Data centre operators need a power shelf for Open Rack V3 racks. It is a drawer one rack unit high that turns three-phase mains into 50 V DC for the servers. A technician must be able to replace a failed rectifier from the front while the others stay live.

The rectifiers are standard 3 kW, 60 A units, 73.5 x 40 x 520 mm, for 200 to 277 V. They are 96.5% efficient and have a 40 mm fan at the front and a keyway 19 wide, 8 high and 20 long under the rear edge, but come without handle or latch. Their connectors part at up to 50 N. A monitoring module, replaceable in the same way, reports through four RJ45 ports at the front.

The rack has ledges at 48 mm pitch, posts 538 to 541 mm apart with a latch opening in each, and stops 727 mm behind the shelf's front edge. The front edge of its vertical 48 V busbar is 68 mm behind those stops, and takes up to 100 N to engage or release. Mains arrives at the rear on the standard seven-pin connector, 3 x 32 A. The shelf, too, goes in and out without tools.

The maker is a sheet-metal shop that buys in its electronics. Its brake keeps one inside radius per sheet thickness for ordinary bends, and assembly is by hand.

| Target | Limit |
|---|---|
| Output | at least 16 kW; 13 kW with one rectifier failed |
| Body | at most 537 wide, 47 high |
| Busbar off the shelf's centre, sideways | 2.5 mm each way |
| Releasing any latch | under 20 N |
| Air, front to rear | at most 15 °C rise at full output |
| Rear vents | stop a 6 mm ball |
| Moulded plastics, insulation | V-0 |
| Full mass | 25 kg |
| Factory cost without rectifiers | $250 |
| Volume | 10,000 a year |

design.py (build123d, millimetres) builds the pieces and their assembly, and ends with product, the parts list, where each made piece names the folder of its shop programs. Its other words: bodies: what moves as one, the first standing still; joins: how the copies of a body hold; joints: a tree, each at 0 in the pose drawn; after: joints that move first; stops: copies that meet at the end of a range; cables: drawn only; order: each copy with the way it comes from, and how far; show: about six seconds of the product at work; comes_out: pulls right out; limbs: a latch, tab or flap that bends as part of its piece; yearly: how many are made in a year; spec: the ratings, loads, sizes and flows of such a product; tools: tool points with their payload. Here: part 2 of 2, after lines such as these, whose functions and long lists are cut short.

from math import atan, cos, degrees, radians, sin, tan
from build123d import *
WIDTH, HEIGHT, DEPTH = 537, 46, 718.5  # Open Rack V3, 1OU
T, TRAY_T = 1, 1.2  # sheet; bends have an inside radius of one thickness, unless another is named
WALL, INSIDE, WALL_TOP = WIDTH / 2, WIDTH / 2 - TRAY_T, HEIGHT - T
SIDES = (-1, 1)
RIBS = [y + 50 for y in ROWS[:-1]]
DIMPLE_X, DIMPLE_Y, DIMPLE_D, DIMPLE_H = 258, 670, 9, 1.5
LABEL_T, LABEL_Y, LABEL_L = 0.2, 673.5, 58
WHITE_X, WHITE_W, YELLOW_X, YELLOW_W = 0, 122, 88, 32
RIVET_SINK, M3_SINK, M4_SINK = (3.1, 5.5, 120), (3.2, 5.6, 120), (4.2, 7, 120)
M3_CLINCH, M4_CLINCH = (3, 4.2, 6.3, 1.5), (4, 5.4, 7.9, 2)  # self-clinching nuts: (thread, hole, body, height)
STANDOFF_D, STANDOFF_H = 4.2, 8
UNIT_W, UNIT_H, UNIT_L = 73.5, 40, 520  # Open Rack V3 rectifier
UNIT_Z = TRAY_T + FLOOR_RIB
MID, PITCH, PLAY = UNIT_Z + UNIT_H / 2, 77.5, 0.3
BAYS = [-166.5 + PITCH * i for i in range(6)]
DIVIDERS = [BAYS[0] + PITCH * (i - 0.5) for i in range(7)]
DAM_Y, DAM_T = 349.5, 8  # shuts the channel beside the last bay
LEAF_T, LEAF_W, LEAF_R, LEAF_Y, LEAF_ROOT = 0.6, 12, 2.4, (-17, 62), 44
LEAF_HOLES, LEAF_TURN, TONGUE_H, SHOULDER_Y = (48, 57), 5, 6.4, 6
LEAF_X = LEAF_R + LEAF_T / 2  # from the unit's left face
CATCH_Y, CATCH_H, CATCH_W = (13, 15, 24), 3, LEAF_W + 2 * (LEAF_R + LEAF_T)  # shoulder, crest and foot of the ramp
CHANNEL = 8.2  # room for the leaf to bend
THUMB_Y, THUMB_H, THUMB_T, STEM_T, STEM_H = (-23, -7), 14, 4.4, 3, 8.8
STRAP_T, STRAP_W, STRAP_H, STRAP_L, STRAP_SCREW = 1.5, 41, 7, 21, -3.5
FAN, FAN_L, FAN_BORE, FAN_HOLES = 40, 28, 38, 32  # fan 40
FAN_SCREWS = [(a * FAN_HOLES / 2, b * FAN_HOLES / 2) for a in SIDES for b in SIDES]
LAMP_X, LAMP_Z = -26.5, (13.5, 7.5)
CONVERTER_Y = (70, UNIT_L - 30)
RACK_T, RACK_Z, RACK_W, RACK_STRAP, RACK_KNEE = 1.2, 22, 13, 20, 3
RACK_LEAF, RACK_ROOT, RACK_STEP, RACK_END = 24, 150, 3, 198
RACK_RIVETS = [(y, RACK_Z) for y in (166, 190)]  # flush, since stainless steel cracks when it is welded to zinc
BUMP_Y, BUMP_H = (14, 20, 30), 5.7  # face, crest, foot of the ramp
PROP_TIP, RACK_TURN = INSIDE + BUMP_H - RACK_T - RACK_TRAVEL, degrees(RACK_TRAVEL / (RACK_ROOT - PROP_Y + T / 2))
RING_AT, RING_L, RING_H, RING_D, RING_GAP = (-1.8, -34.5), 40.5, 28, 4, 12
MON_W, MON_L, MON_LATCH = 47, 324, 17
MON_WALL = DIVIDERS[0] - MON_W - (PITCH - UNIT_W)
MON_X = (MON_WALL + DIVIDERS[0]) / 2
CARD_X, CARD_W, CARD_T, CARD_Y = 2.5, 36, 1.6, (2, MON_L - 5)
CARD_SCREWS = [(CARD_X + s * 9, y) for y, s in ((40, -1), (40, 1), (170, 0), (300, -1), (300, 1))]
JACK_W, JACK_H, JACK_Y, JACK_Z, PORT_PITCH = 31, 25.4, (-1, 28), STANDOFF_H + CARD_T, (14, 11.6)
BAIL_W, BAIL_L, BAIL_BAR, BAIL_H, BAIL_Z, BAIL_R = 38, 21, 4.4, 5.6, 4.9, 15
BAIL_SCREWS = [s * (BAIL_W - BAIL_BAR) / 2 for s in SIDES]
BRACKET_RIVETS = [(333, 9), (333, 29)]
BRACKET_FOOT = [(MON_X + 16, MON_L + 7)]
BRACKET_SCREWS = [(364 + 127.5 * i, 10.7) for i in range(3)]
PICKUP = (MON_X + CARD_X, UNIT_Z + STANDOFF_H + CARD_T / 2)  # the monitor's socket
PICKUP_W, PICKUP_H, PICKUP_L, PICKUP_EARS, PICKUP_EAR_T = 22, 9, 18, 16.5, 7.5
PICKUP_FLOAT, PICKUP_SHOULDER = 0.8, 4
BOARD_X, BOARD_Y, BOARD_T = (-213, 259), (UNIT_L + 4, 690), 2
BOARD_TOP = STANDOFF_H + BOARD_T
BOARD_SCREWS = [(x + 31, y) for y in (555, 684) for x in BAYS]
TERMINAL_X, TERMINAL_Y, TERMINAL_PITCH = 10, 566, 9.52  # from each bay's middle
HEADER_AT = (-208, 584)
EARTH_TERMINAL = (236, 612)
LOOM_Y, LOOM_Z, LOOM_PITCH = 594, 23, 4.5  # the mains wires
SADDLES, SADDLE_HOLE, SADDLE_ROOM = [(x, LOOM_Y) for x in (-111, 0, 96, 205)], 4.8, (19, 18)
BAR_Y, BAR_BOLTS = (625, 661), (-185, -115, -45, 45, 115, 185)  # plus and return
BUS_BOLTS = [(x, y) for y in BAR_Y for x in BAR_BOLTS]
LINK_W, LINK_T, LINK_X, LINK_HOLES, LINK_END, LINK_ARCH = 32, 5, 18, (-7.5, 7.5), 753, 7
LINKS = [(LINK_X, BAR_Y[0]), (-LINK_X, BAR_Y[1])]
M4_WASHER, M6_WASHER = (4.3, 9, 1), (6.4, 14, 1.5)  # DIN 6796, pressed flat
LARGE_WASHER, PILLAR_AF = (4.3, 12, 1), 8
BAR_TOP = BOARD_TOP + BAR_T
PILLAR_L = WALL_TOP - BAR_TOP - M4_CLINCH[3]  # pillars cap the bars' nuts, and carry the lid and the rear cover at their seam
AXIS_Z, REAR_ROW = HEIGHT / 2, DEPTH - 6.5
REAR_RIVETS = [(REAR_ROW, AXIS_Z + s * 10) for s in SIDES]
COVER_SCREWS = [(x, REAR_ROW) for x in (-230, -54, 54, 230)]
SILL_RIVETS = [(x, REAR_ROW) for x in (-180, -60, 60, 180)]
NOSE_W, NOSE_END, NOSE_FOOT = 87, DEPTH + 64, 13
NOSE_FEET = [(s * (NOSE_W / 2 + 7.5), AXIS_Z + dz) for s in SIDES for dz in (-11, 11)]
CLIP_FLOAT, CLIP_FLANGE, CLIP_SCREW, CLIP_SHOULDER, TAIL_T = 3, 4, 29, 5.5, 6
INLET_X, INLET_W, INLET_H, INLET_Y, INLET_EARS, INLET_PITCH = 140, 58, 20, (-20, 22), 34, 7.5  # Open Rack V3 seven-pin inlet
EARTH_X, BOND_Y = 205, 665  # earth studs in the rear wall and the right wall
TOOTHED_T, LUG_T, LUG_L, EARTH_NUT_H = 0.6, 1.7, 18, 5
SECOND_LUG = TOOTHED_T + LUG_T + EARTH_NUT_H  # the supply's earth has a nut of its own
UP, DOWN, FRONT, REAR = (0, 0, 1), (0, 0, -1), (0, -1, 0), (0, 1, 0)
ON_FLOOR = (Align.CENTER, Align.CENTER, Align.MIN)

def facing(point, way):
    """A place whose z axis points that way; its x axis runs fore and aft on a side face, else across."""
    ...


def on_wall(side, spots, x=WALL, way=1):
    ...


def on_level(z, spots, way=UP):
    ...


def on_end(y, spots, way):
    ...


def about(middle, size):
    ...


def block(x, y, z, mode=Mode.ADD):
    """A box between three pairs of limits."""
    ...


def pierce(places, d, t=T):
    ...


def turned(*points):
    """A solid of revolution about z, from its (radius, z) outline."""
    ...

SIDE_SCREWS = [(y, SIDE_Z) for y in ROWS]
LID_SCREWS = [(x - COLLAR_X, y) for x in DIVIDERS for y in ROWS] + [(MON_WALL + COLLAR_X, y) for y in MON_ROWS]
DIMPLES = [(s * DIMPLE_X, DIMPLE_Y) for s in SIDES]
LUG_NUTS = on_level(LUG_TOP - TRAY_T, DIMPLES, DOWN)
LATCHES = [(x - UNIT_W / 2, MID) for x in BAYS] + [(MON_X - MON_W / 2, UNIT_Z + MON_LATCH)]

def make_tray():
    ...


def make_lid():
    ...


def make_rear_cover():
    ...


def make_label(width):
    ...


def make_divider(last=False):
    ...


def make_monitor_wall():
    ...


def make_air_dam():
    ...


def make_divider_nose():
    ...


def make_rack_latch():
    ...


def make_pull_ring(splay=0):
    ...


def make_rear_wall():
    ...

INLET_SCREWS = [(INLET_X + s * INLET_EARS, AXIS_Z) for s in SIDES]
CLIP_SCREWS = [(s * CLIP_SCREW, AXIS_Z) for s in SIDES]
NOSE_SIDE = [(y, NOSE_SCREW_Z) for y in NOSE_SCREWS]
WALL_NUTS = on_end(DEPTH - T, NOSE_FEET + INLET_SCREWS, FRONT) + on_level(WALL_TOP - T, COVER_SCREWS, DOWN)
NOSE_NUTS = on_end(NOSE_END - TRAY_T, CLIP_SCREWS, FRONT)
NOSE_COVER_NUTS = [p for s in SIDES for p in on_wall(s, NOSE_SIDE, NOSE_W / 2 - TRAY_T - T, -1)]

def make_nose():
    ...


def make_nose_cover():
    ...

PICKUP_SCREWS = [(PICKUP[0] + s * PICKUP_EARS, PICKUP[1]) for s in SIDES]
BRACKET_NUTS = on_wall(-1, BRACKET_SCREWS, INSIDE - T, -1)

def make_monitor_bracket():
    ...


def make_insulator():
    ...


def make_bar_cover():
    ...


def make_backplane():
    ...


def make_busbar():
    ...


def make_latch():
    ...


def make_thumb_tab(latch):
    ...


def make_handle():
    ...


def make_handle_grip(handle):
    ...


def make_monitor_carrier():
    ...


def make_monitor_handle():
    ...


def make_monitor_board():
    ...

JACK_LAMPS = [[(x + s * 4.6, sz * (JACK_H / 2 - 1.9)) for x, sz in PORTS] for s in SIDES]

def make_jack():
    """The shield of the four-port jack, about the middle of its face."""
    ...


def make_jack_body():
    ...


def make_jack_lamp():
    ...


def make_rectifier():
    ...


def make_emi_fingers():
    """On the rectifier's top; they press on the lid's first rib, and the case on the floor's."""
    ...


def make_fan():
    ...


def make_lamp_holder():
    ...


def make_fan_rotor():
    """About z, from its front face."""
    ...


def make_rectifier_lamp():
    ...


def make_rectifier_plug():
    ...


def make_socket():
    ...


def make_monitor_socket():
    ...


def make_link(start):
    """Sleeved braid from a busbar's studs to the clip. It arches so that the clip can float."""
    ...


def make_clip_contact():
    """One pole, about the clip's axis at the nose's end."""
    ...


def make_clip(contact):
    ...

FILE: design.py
def make_inlet(latch):
    with BuildPart() as inlet:
        with BuildSketch(Plane.XZ.offset(-INLET_Y[0])):
            RectangleRounded(INLET_W, INLET_H, 2)
        extrude(amount=INLET_Y[0] - INLET_Y[1])
        block(about(0, 2 * INLET_EARS + 9), (0, 3), about(0, INLET_H + 6))
        with BuildSketch(Plane.XZ.offset(-INLET_Y[1])):
            RectangleRounded(INLET_W - 4, INLET_H - 4, 1)
        extrude(amount=INLET_Y[1], mode=Mode.SUBTRACT)
        for i in range(7):  # earth, in the middle, stands foremost
            with Locations(facing(((i - 3) * INLET_PITCH, 0, 0), REAR)):
                Cylinder(1.5, 16 if i == 3 else 13, align=ON_FLOOR)
        pierce(on_end(3, [(s * INLET_EARS, 0) for s in SIDES], REAR), 3.4, 3)
        add(latch, mode=Mode.SUBTRACT)
    return inlet.part


def make_inlet_latch():
    with BuildPart() as latch:
        block(about(0, 12), (INLET_Y[1] - 9, INLET_Y[1]), (INLET_H / 2, INLET_H / 2 + 10))
        fillet(latch.edges().group_by(Axis.Z)[-1], 3.5)
        block(about(0, 6), (INLET_Y[1] - 7, INLET_Y[1] - 3), (INLET_H / 2 - 2, INLET_H / 2))
        block(about(0, 10), (INLET_Y[1] - 7, INLET_Y[1] - 3), (INLET_H / 2 - 3.5, INLET_H / 2 - 2))  # tooth
    return latch.part


def make_saddle():
    (w, h), neck = SADDLE_ROOM, SADDLE_HOLE / 2 - 0.1
    with BuildPart() as saddle:
        block(about(0, 5), about(0, w + 3), (0, h + 3.5))
        block(about(0, 5), about(0, w), (2, h + 2), Mode.SUBTRACT)
        block(about(0, 5), about(0, 1), (h, h + 3.5), Mode.SUBTRACT)  # the wires are pressed in here
        add(turned((0, 0), (neck, 0), (neck, -BOARD_T), (neck + 0.5, -BOARD_T), (1, -BOARD_T - 3.5), (0, -BOARD_T - 3.5)))
        block(about(0, 6), about(0, 1.6), (-BOARD_T - 3.5, 0), Mode.SUBTRACT)
    return saddle.part


def make_earth_lug():
    with BuildPart() as lug:
        with BuildSketch():
            Circle(9.5 / 2)
            Rectangle(11, 5.5, align=(Align.MIN, Align.CENTER))
            Circle(5.3 / 2, mode=Mode.SUBTRACT)
        extrude(amount=LUG_T)
        with BuildSketch(Plane.YZ.offset(LUG_L - 8)):
            with Locations((0, 2.8)):
                Circle(5.5 / 2)
        extrude(amount=8)
    return lug.part


# Fasteners

def cross_recess(z, size, deep):
    for w, l in ((size, size / 4), (size / 4, size)):
        block(about(0, w), about(0, l), (z - deep, z), Mode.SUBTRACT)


def make_pan_screw(d, length, head, high, shoulder=(0, 0)):
    """A screw that bears on z = 0, by its head or by a shoulder (diameter, length) under it."""
    with BuildPart() as screw:
        with Locations((0, 0, shoulder[1])):
            Cylinder(head / 2, high, align=ON_FLOOR)
        fillet(screw.edges().group_by(Axis.Z)[-1], high / 2)
        cross_recess(shoulder[1] + high, d, 0.6 * high)
        if shoulder[1]:
            Cylinder(shoulder[0] / 2, shoulder[1], align=ON_FLOOR)
        with Locations((0, 0, -length)):
            Cylinder(d / 2, length, align=ON_FLOOR)
    return screw.part


def make_flush_screw(d, length, sink):
    cone = (sink[1] - d) / 2 / tan(radians(sink[2] / 2))
    with BuildPart() as screw:
        add(turned((0, 0), (sink[1] / 2, 0), (d / 2, -cone), (d / 2, -length), (0, -length)))
        cross_recess(0, 0.8 * d, 1)
    return screw.part


def make_blind_rivet(grip=TRAY_T + T, d=3):
    cone = (RIVET_SINK[1] - d) / 2 / tan(radians(RIVET_SINK[2] / 2))
    return turned((0.9, 0), (RIVET_SINK[1] / 2, 0), (d / 2, -cone), (d / 2, -grip), (2.1, -grip), (2.1, -grip - 1.2), (1.3, -grip - 2.6), (0, -grip - 2.6), (0, -1.2), (0.9, -1.2))


def make_flush_rivet(grip=TRAY_T + RACK_T, d=3):
    cone = (RIVET_SINK[1] - d) / 2 / tan(radians(RIVET_SINK[2] / 2))
    return turned((0, 0), (RIVET_SINK[1] / 2, 0), (d / 2, -cone), (d / 2, -grip), (2.3, -grip), (2.3, -grip - 1.2), (0, -grip - 1.2))


def make_solid_rivet(grip=T + LEAF_T, d=2.5):
    head = [(2.2, 0), (1.9, 0.7), (1, 1.3), (0, 1.4)]
    return turned(*head[::-1], (d / 2, 0), (d / 2, -grip), *[(r, -grip - z) for r, z in head])


def make_sleeve(bore, d, high):
    with BuildPart() as sleeve:
        Cylinder(d / 2, high, align=ON_FLOOR)
        if bore:
            Hole(bore / 2)
    return sleeve.part


def make_clinch_nut(d, hole, body, high):
    return turned((d / 2, -0.9), (hole / 2, -0.9), (hole / 2, 0), (body / 2, 0), (body / 2, high), (d / 2, high))


def make_nut(d, flats, high, flange=0):
    with BuildPart() as nut:
        with BuildSketch():
            RegularPolygon(flats / 2, 6, major_radius=False)
        extrude(amount=high)
        if flange:
            Cylinder(flange / 2, 1.2, align=ON_FLOOR)
        Hole(d / 2)
    return nut.part


def make_flange_bolt():
    with BuildPart() as bolt:
        add(make_nut(6, 10, 6.6, 14.2))
        with Locations((0, 0, -16)):
            Cylinder(3, 16 + 6.6, align=ON_FLOOR)
    return bolt.part


if __name__ == "__main__":
    units = [Pos(x, 0, MID) for x in BAYS]
    monitor = Pos(MON_X, 0, UNIT_Z)
    latches = [Pos(x, 0, z) for x, z in LATCHES]
    jack = monitor * Pos(CARD_X, 0, JACK_Z + JACK_H / 2)
    racks = [Pos(-INSIDE, 0, RACK_Z) * Rot(Y=180), Pos(INSIDE, 0, RACK_Z)]
    bars = [Pos(0, BAR_Y[0], BOARD_TOP), Pos(0, BAR_Y[1], BOARD_TOP) * Rot(Z=180)]
    takeoffs = [(x + dx, y) for x, y in LINKS for dx in LINK_HOLES]
    clip, inlet = Pos(0, NOSE_END, AXIS_Z), Pos(INLET_X, DEPTH, AXIS_Z)
    earth = facing((EARTH_X, DEPTH, AXIS_Z), FRONT) * Rot(Z=180)
    bond = facing((WALL, BOND_Y, AXIS_Z), (-1, 0, 0))
    earth_seats = [earth * Pos(Z=T), bond * Pos(Z=TRAY_T)]

    divider, cap, rack_latch, ring = make_divider(), make_divider_nose(), make_rack_latch(), make_pull_ring()
    latch, handle, busbar, socket, contact = make_latch(), make_handle(), make_busbar(), make_socket(), make_clip_contact()

    tab, grip, lamp, jack_lamp = make_thumb_tab(latch), make_handle_grip(handle), make_rectifier_lamp(), make_jack_lamp()
    rectifier, fan, rotor, plug = make_rectifier(), make_fan(), make_fan_rotor(), make_rectifier_plug()
    inlet_latch = make_inlet_latch()
    rivet, solid_rivet, standoff, saddle = make_blind_rivet(), make_solid_rivet(), make_sleeve(3, STANDOFF_D, STANDOFF_H), make_saddle()
    clinch_m3, clinch_m4, washer_m4, washer_m6 = make_clinch_nut(*M3_CLINCH), make_clinch_nut(*M4_CLINCH), make_sleeve(*M4_WASHER), make_sleeve(*M6_WASHER)
    fan_screw, lid_screw, socket_screw = make_flush_screw(3, 8, M3_SINK), make_flush_screw(3, 3, M3_SINK), make_pan_screw(3, 6, 8, 2, (PICKUP_SHOULDER, T + 0.2))
    m2_5, m3, m4 = make_pan_screw(2.5, 4, 5, 2.1), make_pan_screw(3, 6, 5.6, 2.4), make_pan_screw(4, 16, 8, 3.1)
    wafer, tapper, float_screw = make_pan_screw(3, 5, 6, 1.2), make_pan_screw(2.2, 6.5, 4.2, 1.8), make_pan_screw(3, 4, 20, 2, (CLIP_SHOULDER, CLIP_FLANGE + PLAY))
    flush_m3, flush_m4, bolt = make_flush_screw(3, 5, M3_SINK), make_flush_screw(4, 5, M4_SINK), make_flange_bolt()
    stud_m6, nut_m6, holder = make_sleeve(0, 6, 18), make_nut(6, 10, 5.2), make_lamp_holder()
    flush_rivet, large_washer, pillar, fingers = make_flush_rivet(), make_sleeve(*LARGE_WASHER), make_nut(4, PILLAR_AF, PILLAR_L), make_emi_fingers()
    toothed, lug, nut_m5 = make_sleeve(5.3, 10, TOOTHED_T), make_earth_lug(), make_nut(5, 8, EARTH_NUT_H, 11.8)

    assembly = Compound(children=[
        Pos() * make_tray(),  # Tray-1
        *[p * clinch_m3 for p in LUG_NUTS],  # Lug nut
        Pos() * make_lid(),  # Lid-1
        Pos() * make_rear_cover(),  # Rear cover-1
        Pos(WHITE_X, LABEL_Y, HEIGHT) * make_label(WHITE_W),  # Name label-1
        Pos(YELLOW_X, LABEL_Y, HEIGHT) * make_label(YELLOW_W),  # Warning label-1
        *[Pos(X=x) * divider for x in DIVIDERS[:-1]],  # Divider
        Pos(X=DIVIDERS[-1]) * make_divider(last=True),  # End divider-1
        Pos(X=MON_WALL) * make_monitor_wall(),  # Monitor wall-1
        Pos(DIVIDERS[-1] + T / 2, DAM_Y + DAM_T, TRAY_T) * Rot(X=90) * make_air_dam(),  # Air dam-1
        Pos(DIVIDERS[0], 0, MID) * cap,  # Grey divider nose-1
        *[Pos(x, 0, MID) * cap for x in DIVIDERS[1:-1]],  # Divider nose
        *[p * rack_latch for p in racks],  # Rack latch
        *[p * Pos(*RING_AT) * ring for p in racks],  # Pull ring
        *[p * flush_rivet for s in SIDES for p in on_wall(s, RACK_RIVETS)],  # Rack latch rivet
        Pos() * make_monitor_bracket(),  # Monitor bracket-1
        *[p * clinch_m4 for p in BRACKET_NUTS],  # Bracket nut
        Pos(PICKUP[0], MON_L, PICKUP[1]) * make_monitor_socket(),  # Monitor socket-1
        *[p * socket_screw for p in on_end(MON_L + T, PICKUP_SCREWS, FRONT)],  # Socket screw
        *[p * flush_m4 for p in on_wall(-1, BRACKET_SCREWS)],  # Bracket screw
        *[p * rivet for p in on_wall(-1, BRACKET_RIVETS) + on_level(0, BRACKET_FOOT, DOWN)],  # Bracket rivet
        *[p * lid_screw for p in on_level(HEIGHT, LID_SCREWS)],  # Lid screw
        *[p * lid_screw for s in SIDES for p in on_wall(s, SIDE_SCREWS)],  # Side screw
        *[p * rivet for p in on_wall(-1, REAR_RIVETS) + on_wall(1, REAR_RIVETS) + on_level(0, SILL_RIVETS, DOWN)],  # Wall rivet
        *[p * wafer for p in on_level(HEIGHT - DIMPLE_H, DIMPLES)],  # Dimple screw
        *[p * flush_m3 for p in on_level(HEIGHT, COVER_SCREWS)],  # Cover screw
        *[p * standoff for p in on_level(0, BOARD_SCREWS)],  # Standoff
        Pos(Z=TRAY_T) * make_insulator(),  # Insulator-1
        Pos(Z=STANDOFF_H) * make_backplane(),  # Backplane-1
        *[p * m3 for p in on_level(BOARD_TOP, BOARD_SCREWS)],  # Board screw
        *[Pos(X=x) * socket for x in BAYS],  # Rectifier socket
        *[p * busbar for p in bars],  # Busbar
        *[p * clinch_m4 for p in on_level(BAR_TOP, BUS_BOLTS)],  # Busbar nut
        *[p * large_washer for p in on_level(STANDOFF_H, BUS_BOLTS, DOWN)],  # Board washer
        *[p * washer_m4 for p in on_level(STANDOFF_H - LARGE_WASHER[2], BUS_BOLTS, DOWN)],  # Busbar washer
        *[p * m4 for p in on_level(STANDOFF_H - LARGE_WASHER[2] - M4_WASHER[2], BUS_BOLTS, DOWN)],  # Busbar screw
        Pos(Z=BAR_TOP) * make_bar_cover(),  # Busbar cover-1
        *[p * pillar for p in on_level(WALL_TOP - PILLAR_L, BUS_BOLTS)],  # Pillar
        *[p * saddle for p in on_level(BOARD_TOP, SADDLES)],  # Wire saddle
        *[p * stud_m6 for p in on_level(BOARD_TOP, takeoffs)],  # Busbar stud
        Pos(LINK_X, 0, BAR_TOP) * make_link(BAR_Y[0]),  # Plus link-1
        Pos(-LINK_X, 0, BAR_TOP) * make_link(BAR_Y[1]),  # Return link-1
        *[p * washer_m6 for p in on_level(BAR_TOP + LINK_T, takeoffs)],  # Stud washer
        *[p * nut_m6 for p in on_level(BAR_TOP + LINK_T + M6_WASHER[2], takeoffs)],  # Link nut
        *[p * washer_m6 for p in on_level(AXIS_Z + TAIL_T / 2, [(x, LINK_END) for x, _ in takeoffs])],  # Link washer
        *[p * bolt for p in on_level(AXIS_Z + TAIL_T / 2 + M6_WASHER[2], [(x, LINK_END) for x, _ in takeoffs])],  # Link bolt
        Pos() * make_rear_wall(),  # Rear wall-1
        *[p * clinch_m3 for p in WALL_NUTS],  # Wall nut
        Pos() * make_nose(),  # Nose-1
        *[p * clinch_m3 for p in NOSE_NUTS],  # Nose nut
        *[p * m3 for p in on_end(DEPTH + TRAY_T, NOSE_FEET, REAR)],  # Nose screw
        Pos() * make_nose_cover(),  # Nose cover-1
        *[p * clinch_m3 for p in NOSE_COVER_NUTS],  # Nose cover nut
        *[p * flush_m3 for s in SIDES for p in on_wall(s, NOSE_SIDE, NOSE_W / 2)],  # Nose cover screw
        clip * make_clip(contact),  # Busbar clip-1
        *[clip * Rot(Y=a) * contact for a in (0, 180)],  # Clip contact
        *[p * float_screw for p in on_end(NOSE_END, CLIP_SCREWS, REAR)],  # Float screw
        inlet * make_inlet(inlet_latch),  # Mains inlet-1
        inlet * inlet_latch,  # Inlet latch-1
        *[p * m3 for p in on_end(DEPTH + 3, INLET_SCREWS, REAR)],  # Inlet screw
        earth * make_sleeve(0, 5, 18),  # Earth stud-1
        bond * make_sleeve(0, 5, 12),  # Bonding stud-1
        *[p * toothed for p in earth_seats],  # Earth washer
        *[p * Pos(Z=z) * Rot(Z=a) * lug for p, top in zip(earth_seats, (SECOND_LUG, TOOTHED_T + LUG_T)) for z, a in ((TOOTHED_T, 0), (top, 180))],  # Earth lug
        *[earth_seats[i] * Pos(Z=z + LUG_T) * nut_m5 for i, z in ((0, TOOTHED_T), (0, SECOND_LUG), (1, TOOTHED_T + LUG_T))],  # Earth nut
        *[u * rectifier for u in units],  # Rectifier
        *[u * fan for u in units],  # Fan
        *[u * facing((0, 3.5, 0), REAR) * rotor for u in units],  # Fan rotor
        *[u * p * fan_screw for u in units for p in on_end(0, FAN_SCREWS, FRONT)],  # Fan screw
        *[u * holder for u in units],  # Lamp holder
        *[u * plug for u in units],  # Rectifier plug
        *[u * Pos(0, RIBS[0], UNIT_H / 2) * fingers for u in units],  # EMI fingers
        *[u * facing((LAMP_X, 2 * T, LAMP_Z[0]), FRONT) * lamp for u in units],  # Blue lamp
        *[u * facing((LAMP_X, 2 * T, LAMP_Z[1]), FRONT) * lamp for u in units],  # Amber lamp
        *[u * handle for u in units],  # Handle
        *[u * grip for u in units],  # Handle grip
        *[u * p * m2_5 for u in units for s in SIDES for p in on_wall(s, [(STRAP_SCREW, 0)], STRAP_W / 2)],  # Handle screw
        *[p * latch for p in latches],  # Latch
        *[p * tab for p in latches],  # Thumb tab
        *[p * facing((LEAF_R, y, 0), (-1, 0, 0)) * m2_5 for p in latches[:-1] for y in LEAF_HOLES],  # Latch screw
        *[latches[-1] * facing((LEAF_R - T, y, 0), (-1, 0, 0)) * solid_rivet for y in LEAF_HOLES],  # Latch rivet
        monitor * make_monitor_carrier(),  # Monitor carrier-1
        monitor * Pos(Z=BAIL_Z) * make_monitor_handle(),  # Monitor handle-1
        *[monitor * p * tapper for p in on_end(T, [(x, BAIL_Z) for x in BAIL_SCREWS], REAR)],  # Monitor handle screw
        *[monitor * p * standoff for p in on_level(0, CARD_SCREWS)],  # Monitor standoff
        monitor * Pos(Z=STANDOFF_H) * make_monitor_board(),  # Monitor board-1
        *[monitor * p * m3 for p in on_level(JACK_Z, CARD_SCREWS)],  # Monitor screw
        jack * make_jack(),  # Jack shield-1
        jack * make_jack_body(),  # Jack-1
        *[jack * Pos(x, 0, z) * jack_lamp for x, z in JACK_LAMPS[0]],  # Yellow jack lamp
        *[jack * Pos(x, 0, z) * jack_lamp for x, z in JACK_LAMPS[1]],  # Green jack lamp
    ])


def copies(name, count):
    return [f"{name}-{i + 1}" for i in range(count)]


def share(name, i, count=2):
    """The copies that belong to the i-th unit."""
    return copies(name, i * count)[-count:]


def made(folder, material, finish, **more):
    return {"folder": folder, "material": material, "finish": finish, **more}


def bought(name, finish, material, grams, **more):
    return {"bought": name, "finish": finish, "material": material, "grams": grams, **more}


def thread(male, d, start, end):
    return {"male": male, "d": d, "pitch": {2.5: 0.45, 3: 0.5, 4: 0.7, 5: 0.8, 6: 1}[d], "from": start, "to": end}


def screw(name, d, start, length, grams):
    return bought(name, "zinc steel", "steel", grams, threads=[thread(True, d, (0, 0, -start), (0, 0, -length))])


def put(names, way=UP, travel=60, **more):
    return {"put": [names] if isinstance(names, str) else names, "from": way, "travel": travel, **more}


def group(name, *steps):
    return {"group": name, "steps": list(steps)}


def both_sides(names):
    half = len(names) // 2
    return [put(names[:half], LEFT, 12), put(names[half:], RIGHT, 12)]


STEEL, STAINLESS, PLASTIC, ZINC, GREEN = "galvanised steel DX51D", "stainless steel 304", "PC-ABS V0", "zinc steel", "#6fb52c plastic"
HEMMED_STEEL = "steel DC01"
HALF_HARD = STAINLESS
LEFT, RIGHT, N = (-1, 0, 0), (1, 0, 0), range(1, 7)
RECTIFIER = "Open Rack V3 power supply (rectifier) 3 kW, 200-277 V in, 50 V 60 A out, 12 V for its fan, 96.5% efficient, fused"
BLOWER = "fan 40 x 28 12 V 18 W 32 CFM 900 Pa"
CLIP = "Open Rack V3 48 V busbar clip 500 A, float 3"
INLET = "Open Rack V3 mains inlet, 7 pins, three-phase, 3 x 32 A 277/480 V, with cord latch"
JACK = "RJ45 jack 2 x 2, shielded, with LEDs"
BLIND = bought("steel blind rivet 3 x 6, countersunk, grip 1.5 to 3", ZINC, "mild steel", 0.4, set=True)
FLUSH = screw("low-head countersunk screw M3x5, 120 degrees, head 5.6 x 0.75", 3, 0.8, 5, 0.3)
SHORT_FLUSH = screw("low-head countersunk screw M3x3, 120 degrees, head 5.6 x 0.75", 3, 0.8, 3, 0.2)
CONICAL_M6 = bought("conical spring washer DIN 6796 M6", ZINC, "spring steel", 1.4)
RECTIFIER_PARTS = ("Rectifier", "Rectifier plug", "EMI fingers", "Lamp holder", "Blue lamp", "Amber lamp")
BAY_WALLS = [*copies("Divider", 6), "End divider-1", "Monitor wall-1"]
JACK_PARTS = ["Jack shield-1", "Jack-1", *copies("Yellow jack lamp", 4), *copies("Green jack lamp", 4)]


def mains_wire(bay, pole):
    """Double-insulated wire of 4 mm2 from the inlet's pair for this bay, between the pillars and along its lane, to the bay's terminal."""
    pin = INLET_X + INLET_PITCH * ((-3, -2), (-1, 1), (2, 3))[bay // 2][pole]
    x, lane, z = BAYS[bay] + TERMINAL_X + TERMINAL_PITCH * pole, LOOM_Y + LOOM_PITCH * (1.5 - bay % 4), LOOM_Z + LOOM_PITCH * (bay % 2)
    gap = pin + 10
    way = (1 if x > gap else -1, 0, 0)
    run = [((along, lane, LOOM_Z + LOOM_PITCH * pole), way) for along in (gap + 10 * way[0], x - 10 * way[0]) if abs(x - gap) > 20]
    spots = [((pin, DEPTH + INLET_Y[0], z - LOOM_PITCH / 2), FRONT), ((gap, BAR_Y[1] + 8, z), FRONT), ((gap, lane + 14, z), FRONT), *run, ((x, TERMINAL_Y + 8, BOARD_TOP + 6), FRONT)]
    return {"d": 4.4, "finish": ("blue plastic", "brown plastic")[pole], "through": [["frame", *spot] for spot in spots]}


def earth_wire(*spots):
    """Of 6 mm2."""
    return {"d": 4.5, "finish": "#9cc43a plastic", "through": [["frame", *spot] for spot in spots]}


product = {
    "name": "1OU Open Rack V3 power shelf, 18 kW",
    "yearly": 10000,
    "pieces": {
        "Tray": made("tray", STEEL, ZINC),
        "Lid": made("lid", HEMMED_STEEL, ZINC),
        "Rear cover": made("rear_cover", STEEL, ZINC),
        "Rear wall": made("rear_wall", STEEL, ZINC),
        "Nose": made("nose", STEEL, ZINC),
        "Nose cover": made("nose_cover", STEEL, ZINC),
        "Divider": made("divider", STEEL, ZINC),
        "End divider": made("end_divider", STEEL, ZINC),
        "Monitor wall": made("monitor_wall", STEEL, ZINC),
        "Monitor bracket": made("monitor_bracket", STEEL, ZINC),
        "Monitor carrier": made("monitor_carrier", STEEL, ZINC),
        "Divider nose": made("divider_nose", PLASTIC, GREEN),
        "Grey divider nose": made("divider_nose", PLASTIC, "grey plastic"),
        "Rack latch": made("rack_latch", HALF_HARD, "stainless steel"),
        "Pull ring": made("pull_ring", STAINLESS, "stainless steel", set=True),
        "Latch": made("latch", "stainless spring steel 301", "stainless steel"),
        "Thumb tab": made("thumb_tab", PLASTIC, GREEN),
        "Handle": made("handle", STAINLESS, "stainless steel"),
        "Handle grip": made("handle_grip", PLASTIC, GREEN),
        "Monitor handle": made("monitor_handle", PLASTIC, GREEN),
        "Busbar": made("busbar", "copper", "tin"),
        "Insulator": made("insulator", "PC V0", "black plastic"),
        "Busbar cover": made("busbar_cover", "PC V0", "black plastic"),
        "Air dam": made("air_dam", "foam", "dark grey foam"),
        "Name label": made("name_label", "PET", "white plastic"),
        "Warning label": made("warning_label", "PET", "#f6f27a plastic"),
        "Backplane": made("backplane", "FR4", "green"),
        "Monitor board": made("monitor_board", "FR4", "green"),
        "Rectifier": bought(RECTIFIER, ZINC, "galvanised steel", 1500, threads=[
            *[thread(False, 2.5, (s * (STRAP_W / 2 - STRAP_T), STRAP_SCREW, 0), (s * (STRAP_W / 2 - STRAP_T - 2.5), STRAP_SCREW, 0)) for s in SIDES],
            *[thread(False, 2.5, (LEAF_R + LEAF_T - UNIT_W / 2, y, 0), (CHANNEL - UNIT_W / 2, y, 0)) for y in LEAF_HOLES]]),
        "Fan": bought(BLOWER, "black plastic", "PBT-GF30 V0", 30, threads=[thread(False, 3, (x, T, z), (x, T + 8, z)) for x, z in FAN_SCREWS]),
        "Fan rotor": bought(BLOWER, "black plastic", "PBT-GF30 V0", 20),
        "Lamp holder": bought(RECTIFIER, "black plastic", "PA6 V0", 0.2),
        "Rectifier plug": bought(RECTIFIER, "black plastic", "PBT-GF30 V0", 25),
        "EMI fingers": bought(RECTIFIER, "stainless steel", "stainless spring steel 301", 1, flexible=True),
        "Blue lamp": bought(RECTIFIER, "#2a35c8 plastic", "epoxy", 0.1),
        "Amber lamp": bought(RECTIFIER, "#f5e030 plastic", "epoxy", 0.1),
        "Rectifier socket": bought("blind-mate power and signal socket, right angle, 62 A DC, 20 A 300 V AC, touch-proof, earth first, enable last, contacts float 0.6",
                                   "black plastic", "PBT-GF30 V0", 30),
        "Monitor socket": bought("card edge socket 2 x 6, 2.54 pitch, with ears and cable", "black plastic", "PBT-GF30 V0", 8,
                                 threads=[thread(False, 3, (s * PICKUP_EARS, T, 0), (s * PICKUP_EARS, T + PICKUP_EAR_T, 0)) for s in SIDES]),
        "Jack shield": bought(JACK, "nickel", "brass", 6),
        "Jack": bought(JACK, "black plastic", "PBT-GF30 V0", 12),
        "Yellow jack lamp": bought(JACK, "#f5e030 plastic", "epoxy", 0.1),
        "Green jack lamp": bought(JACK, "#0d7a45 plastic", "epoxy", 0.1),
        "Busbar clip": bought(CLIP, "black plastic", "PBT-GF30 V0", 30),
        "Clip contact": bought(CLIP, "silver", "copper", 95),
        **{f"{pole} link": bought(f"sleeved copper braid 120 mm2, 32 x 9, {length} long, pressed ends with M6 nuts", finish, "copper", 1.3 * length,
                                  threads=[thread(False, 6, (x, LINK_END, LINK_T), (x, LINK_END, -4)) for x in LINK_HOLES])
           for pole, length, finish in (("Plus", 150, "red plastic"), ("Return", 114, "black plastic"))},
        "Mains inlet": bought(INLET, "black plastic", "PBT-GF30 V0", 70),
        "Inlet latch": bought(INLET, GREEN, "PA6 V0", 2),
        "Earth lug": bought("bare ring terminal 6 mm2, M5", "tin", "copper, tinned", 2.2),
        "Earth washer": bought("toothed washer DIN 6797 M5", ZINC, "spring steel", 0.3),

        "Link bolt": screw("hex flange bolt M6 x 16, class 8.8, zinc plated, DIN 6921", 6, 2, 16, 8.2),
        "Link washer": CONICAL_M6, "Stud washer": CONICAL_M6,
        "Board washer": bought("large washer ISO7093 M4, 12 x 1", ZINC, "steel", 0.8),
        "Pillar": bought("nylon hexagon standoff M4 x 28, female-female, 8 across flats", "white plastic", "PA6 V0", 1.4, threads=[thread(False, 4, (0, 0, 0), (0, 0, PILLAR_L))]),
        "Rack latch rivet": bought("solid countersunk rivet 3 x 6, 120 degrees", ZINC, "mild steel", 0.4, set=True),
        "Busbar washer": bought("conical spring washer DIN 6796 M4", ZINC, "spring steel", 0.4),
        "Earth nut": bought("serrated flange nut M5, class 8, zinc plated, DIN 6923", ZINC, "steel", 2.1, threads=[thread(False, 5, (0, 0, 0), (0, 0, EARTH_NUT_H))]),
        "Wire saddle": bought("push-in nylon wire saddle clip 19 x 18, for a hole of 4.8", "white plastic", "PA6 V0", 0.9, flexible=True),
        # Screws without a spring washer carry a locking patch, which their names leave out
        "Float screw": screw("shoulder screw 5.5 x 4.3, M3, washer head 20", 3, 0, 4, 4),
        "Socket screw": screw("shoulder screw 4 x 1.2, M3, head 8", 3, 0, 6, 1),
        "Bracket screw": screw("low-head countersunk screw M4x5, 120 degrees, head 7 x 0.9", 4, 0.9, 5, 0.5),
        "Dimple screw": screw("wafer head screw M3x5", 3, 0, 5, 0.4),
        "Fan screw": screw("low-head countersunk screw M3x8, 120 degrees, head 5.6 x 0.75", 3, 0.8, 8, 0.4),
        "Cover screw": FLUSH, "Nose cover screw": FLUSH, "Lid screw": SHORT_FLUSH, "Side screw": SHORT_FLUSH,
        "Wall rivet": BLIND, "Bracket rivet": BLIND,
        **{name: {"bought": size} for size, names in {
            "ISO7045 M2.5x4": ("Handle screw", "Latch screw"),
            "ISO7045 M3x6": ("Board screw", "Nose screw", "Inlet screw", "Monitor screw"),
            "ISO7045 M4x16": ("Busbar screw",), "ISO4032 M6": ("Link nut",), "TAPPING 2.2x6.5": ("Monitor handle screw",), "RIVET 2.5x1.6": ("Latch rivet",),
            "STANDOFF M3x8": ("Standoff", "Monitor standoff"), "CLINCH M4": ("Busbar nut", "Bracket nut"),
            "CLINCH M3": ("Lug nut", "Wall nut", "Nose nut", "Nose cover nut"),
            "STUD M5x18": ("Earth stud",), "STUD M5x12": ("Bonding stud",), "STUD M6x18": ("Busbar stud",)}.items() for name in names},
    },
    "bodies": {
        "frame": ["Tray-1"],
        **{f"rectifier {i}": [f"{name}-{i}" for name in (*RECTIFIER_PARTS, "Fan", "Handle", "Handle grip", "Latch", "Thumb tab")]
           + share("Fan screw", i, 4) + share("Handle screw", i) + share("Latch screw", i) for i in N},
        **{f"rotor {i}": [f"Fan rotor-{i}"] for i in N},
        "monitor": ["Monitor carrier-1", "Monitor handle-1", "Monitor board-1", "Latch-7", "Thumb tab-7", *JACK_PARTS, *copies("Latch rivet", 2),
                    *copies("Monitor handle screw", 2), *copies("Monitor standoff", 5), *copies("Monitor screw", 5)],
    },
    "joins": [
        *[[wall, "Tray-1", "weld"] for wall in BAY_WALLS],  # a spot weld on each foot
        *[[cap, wall, "snap"] for cap, wall in zip(("Grey divider nose-1", *copies("Divider nose", 5)), copies("Divider", 6))],
        *[[part, sheet, "press"] for name, count, sheet in (("Standoff", 12, "Tray-1"), ("Lug nut", 2, "Tray-1"), ("Bracket nut", 3, "Monitor bracket-1"), ("Wall nut", 10, "Rear wall-1"),
                                                           ("Nose nut", 2, "Nose-1"), ("Nose cover nut", 4, "Nose cover-1")) for part in copies(name, count)],
        *[[part, "Backplane-1", "snap"] for part in copies("Wire saddle", 4)],
        *[[part, "Monitor carrier-1", "press"] for part in copies("Monitor standoff", 5)],
        *[[part, f"Busbar-{i // 6 + 1}", "press"] for i, part in enumerate(copies("Busbar nut", 12))],
        *[[part, f"Busbar-{i}", "press"] for i in (1, 2) for part in share("Busbar stud", i)],
        ["Earth stud-1", "Rear wall-1", "press"], ["Bonding stud-1", "Tray-1", "press"],
        *[[f"Pull ring-{i}", f"Rack latch-{i}", "linked"] for i in (1, 2)],
        *[[f"Thumb tab-{i}", f"Latch-{i}", "overmould"] for i in range(1, 8)],
        *[[f"Handle grip-{i}", f"Handle-{i}", "overmould"] for i in N],
        *[[f"Rectifier socket-{i}", "Backplane-1", "solder"] for i in N],
        ["Jack shield-1", "Monitor board-1", "solder"],
        *[["Busbar cover-1", bar, "glue"] for bar in copies("Busbar", 2)], ["Air dam-1", "End divider-1", "glue"],
        ["Insulator-1", "Tray-1", "glue"], ["Name label-1", "Rear cover-1", "glue"], ["Warning label-1", "Rear cover-1", "glue"],
    ],
    "joints": [
        *[{"name": f"pull {i}", "type": "slide", "on": "frame", "moves": f"rectifier {i}", "at": (x, 0, MID), "axis": FRONT, "range": [0, UNIT_L + 20],
           "comes_out": True, "after": {f"latch {i}": LEAF_TURN}} for i, x in zip(N, BAYS)],
        {"name": "pull monitor", "type": "slide", "on": "frame", "moves": "monitor", "at": (MON_X, 0, MID), "axis": FRONT, "range": [0, MON_L + 20],
         "comes_out": True, "after": {"latch 7": LEAF_TURN}},
        *[{"name": f"fan {i}", "type": "hinge", "on": f"rectifier {i}", "moves": f"rotor {i}", "at": (x, 0, MID), "axis": REAR} for i, x in zip(N, BAYS)],
    ],
    "stops": [*[{"joint": f"pull {i}", "at": 0, "between": [f"Rectifier-{i}", "Tray-1"]} for i in N],
              {"joint": "pull monitor", "at": 0, "between": ["Monitor carrier-1", "Tray-1"]},
              *[{"joint": f"rack latch {i}", "at": RACK_TURN, "between": [f"rack latch {i}", wall]} for i, wall in zip(N, ("Monitor wall-1", "End divider-1"))]],
    "limbs": [
        *[{"name": f"latch {i}", "of": f"Latch-{i}", "box": [(-5, THUMB_Y[0], -10), (10, LEAF_ROOT, 10)], "at": (x + LEAF_X, LEAF_ROOT, z), "axis": UP,
           "range": [0, LEAF_TURN], "with": [f"Thumb tab-{i}"]} for i, (x, z) in enumerate(LATCHES, 1)],
        *[{"name": f"rack latch {i}", "of": f"Rack latch-{i}", "box": [(-10, -45, -15), (10, RACK_ROOT, 15)], "at": (s * (INSIDE - RACK_T / 2 - RACK_STEP), RACK_ROOT, RACK_Z),
           "axis": (0, 0, -s), "range": [0, RACK_TURN], "with": [f"Pull ring-{i}"]} for i, s in zip(N, SIDES)],
    ],
    "cables": [
        *[mains_wire(bay, pole) for bay in range(6) for pole in (0, 1)],
        *[{"d": 1.4, "finish": finish, "through": [[f"rectifier {i}", (x + dx, T + FAN_L, MID - 17), REAR], [f"rectifier {i}", (x + dx, CONVERTER_Y[0], MID - 15), REAR]]}
          for i, x in zip(N, BAYS) for dx, finish in ((14, "red plastic"), (16, "black plastic"))],
        # Earth runs from the inlet to the rear wall's stud, on to the tray's, and from there to the backplane
        earth_wire(((INLET_X, DEPTH + INLET_Y[0], AXIS_Z), FRONT), ((INLET_X + 16, DEPTH - 32, 38), RIGHT), ((INLET_X + 36, DEPTH - 16, 30), REAR), ((EARTH_X - LUG_L, DEPTH - 4.4, AXIS_Z), RIGHT)),
        earth_wire(((EARTH_X + LUG_L, DEPTH - SECOND_LUG - 3.8, AXIS_Z), RIGHT), ((INSIDE - 3.4, BOND_Y + LUG_L, AXIS_Z), FRONT)),
        earth_wire(((INSIDE - LUG_T - 3.4, BOND_Y - LUG_L, AXIS_Z), FRONT), ((EARTH_TERMINAL[0] + TERMINAL_PITCH / 2, EARTH_TERMINAL[1] + 8, BOARD_TOP + 6), FRONT)),
        {"d": 5, "finish": "grey plastic", "through": [["frame", (PICKUP[0], MON_L + PICKUP_L, PICKUP[1]), REAR], ["frame", (-252, 390, 12), REAR], ["frame", (-252, 540, 12), REAR],
                                                      ["frame", (-222, HEADER_AT[1], 26), RIGHT], ["frame", (*HEADER_AT, BOARD_TOP + 6), DOWN]]},
    ],
    "order": [
        group("bars", put(copies("Busbar", 2)), put(copies("Busbar nut", 12), UP, 10), put(copies("Busbar stud", 4), DOWN, 20)),
        group("backplane", put("Backplane-1"), put(copies("Rectifier socket", 6)), put(copies("Wire saddle", 4)),
              put("@bars"), put(copies("Board washer", 12), DOWN, 12), put(copies("Busbar washer", 12), DOWN, 12), put(copies("Busbar screw", 12), DOWN, 20),
              put("Busbar cover-1"), put(copies("Pillar", 12))),
        put("Tray-1"), put(copies("Lug nut", 2), DOWN, 8), put(copies("Standoff", 12), DOWN, 12), put("Bonding stud-1", RIGHT, 15),
        *[step for i, way in ((1, RIGHT), (2, LEFT)) for step in (
            group(f"rack latch {i}", put(f"Rack latch-{i}"), put(f"Pull ring-{i}", FRONT, 20)),
            put(f"@rack latch {i}", way, 20))],
        *both_sides(copies("Rack latch rivet", 4)), put(BAY_WALLS), put("Air dam-1"),
        group("bracket", put("Monitor bracket-1"), put(copies("Bracket nut", 3), RIGHT, 8), put("Monitor socket-1", REAR, 20), put(copies("Socket screw", 2), FRONT, 12)),
        put("@bracket"), put(copies("Bracket rivet", 2), LEFT, 12), put("Bracket rivet-3", DOWN, 12), put(copies("Bracket screw", 3), LEFT, 12),
        put("Insulator-1", path=[(0, 0, 10), (0, 220, 0)]),
        put("@backplane", path=[(0, 0, 4), (0, 220, 0)]), put(copies("Board screw", 12)),
        put(["Plus link-1", "Return link-1"], path=[(0, 0, 14), (0, 20, 0), (0, 0, 30)]), put(copies("Stud washer", 4)), put(copies("Link nut", 4)),
        *[put(name, LEFT, 15) for name in ("Earth washer-2", "Earth lug-3", "Earth lug-4", "Earth nut-3")],
        group("rear wall", put("Rear wall-1"), put(copies("Wall nut", 6), FRONT, 15), put(copies("Wall nut", 10)[6:], DOWN, 8), put("Earth stud-1", REAR, 20),
              put(["Mains inlet-1", "Inlet latch-1"], REAR, 30), put(copies("Inlet screw", 2), REAR, 30),
              *[put(name, FRONT, 20) for name in ("Earth washer-1", "Earth lug-1", "Earth nut-1", "Earth lug-2", "Earth nut-2")]),
        put("@rear wall", REAR, 90), *both_sides(copies("Wall rivet", 4)), put(copies("Wall rivet", 8)[4:], DOWN, 12),
        group("nose", put("Nose-1"), put(copies("Nose nut", 2), FRONT, 8)), put("@nose", REAR, 70), put(copies("Nose screw", 4), REAR, 70),
        put(["Busbar clip-1", *copies("Clip contact", 2)]), put(copies("Float screw", 2), REAR, 40), put(copies("Link washer", 4)), put(copies("Link bolt", 4)),
        put("Lid-1"), put(copies("Lid screw", len(LID_SCREWS))), *both_sides(copies("Side screw", 14)), put(["Grey divider nose-1", *copies("Divider nose", 5)], FRONT, 20),
        put("Rear cover-1", path=[(0, 10, 0), (0, 0, 20)]), put(copies("Dimple screw", 2) + copies("Cover screw", 4)), put(["Name label-1", "Warning label-1"]),
        group("nose cover", put("Nose cover-1"), put(copies("Nose cover nut", 2), RIGHT, 8), put(copies("Nose cover nut", 4)[2:], LEFT, 8)),
        put("@nose cover"), *both_sides(copies("Nose cover screw", 4)),
        *[group(f"latch {i}", put(f"Latch-{i}"), put(f"Thumb tab-{i}", FRONT, 25)) for i in range(1, 8)],
        group("monitor board", put("Monitor board-1"), put(JACK_PARTS)),
        group("monitor", put("Monitor carrier-1"), put(copies("Monitor standoff", 5), DOWN, 12), put("Monitor handle-1", FRONT, 20), put(copies("Monitor handle screw", 2), REAR, 10),
              put("@latch 7", path=[(CATCH_H + T + 0.2, 0, 0), (0, -70, 0)]), put(copies("Latch rivet", 2), LEFT, 10),
              put("@monitor board", path=[(0, 4, 0), (0, 0, 50)]), put(copies("Monitor screw", 5))),
        put("@monitor", FRONT, MON_L + 20),
        *[step for i in N for step in (
            group(f"handle {i}", put(f"Handle-{i}"), put(f"Handle grip-{i}")),
            group(f"rectifier {i}", put([f"{name}-{i}" for name in RECTIFIER_PARTS]), put([f"Fan-{i}", f"Fan rotor-{i}"]), put(share("Fan screw", i, 4), FRONT, 12),
                  put(f"@handle {i}", FRONT, 20), *both_sides(share("Handle screw", i)),
                  put(f"@latch {i}", LEFT, 15), put(share("Latch screw", i), LEFT, 12)),
            put(f"@rectifier {i}", FRONT, UNIT_L + 20))],
    ],
    "show": [
        {"move": {"latch 3": LEAF_TURN}, "seconds": 0.5}, {"move": {"pull 3": 300}, "seconds": 1.5}, {"move": {"pull 3": 0}, "seconds": 1.5},
        {"move": {"latch 3": 0}, "seconds": 0.3}, {"light": True, "seconds": 0.4}, {"move": {f"fan {i}": 1440 for i in N}, "seconds": 2, "steady": True},
    ],
    "spec": {
        "size": [WIDTH + 2 * (BUMP_H - TRAY_T), None, HEIGHT], "grams": 21000, "volts": 277, "watts": 18000,
        "mates": [["Tray-1", "open rack 1OU"], ["Jack-1", "RJ45 jack"]],
        "swap": {"pull": FRONT, "grip": "Handle grip-3", "release": "latch 3", "tools": False},
        "air": {"in": FRONT, "watts": 660, "rise": 15},
        "amps": {"Busbar-1": 360, "Busbar-2": 360},
        "floats": {"Busbar clip-1": CLIP_FLOAT, "Monitor socket-1": PICKUP_FLOAT},
    },
}
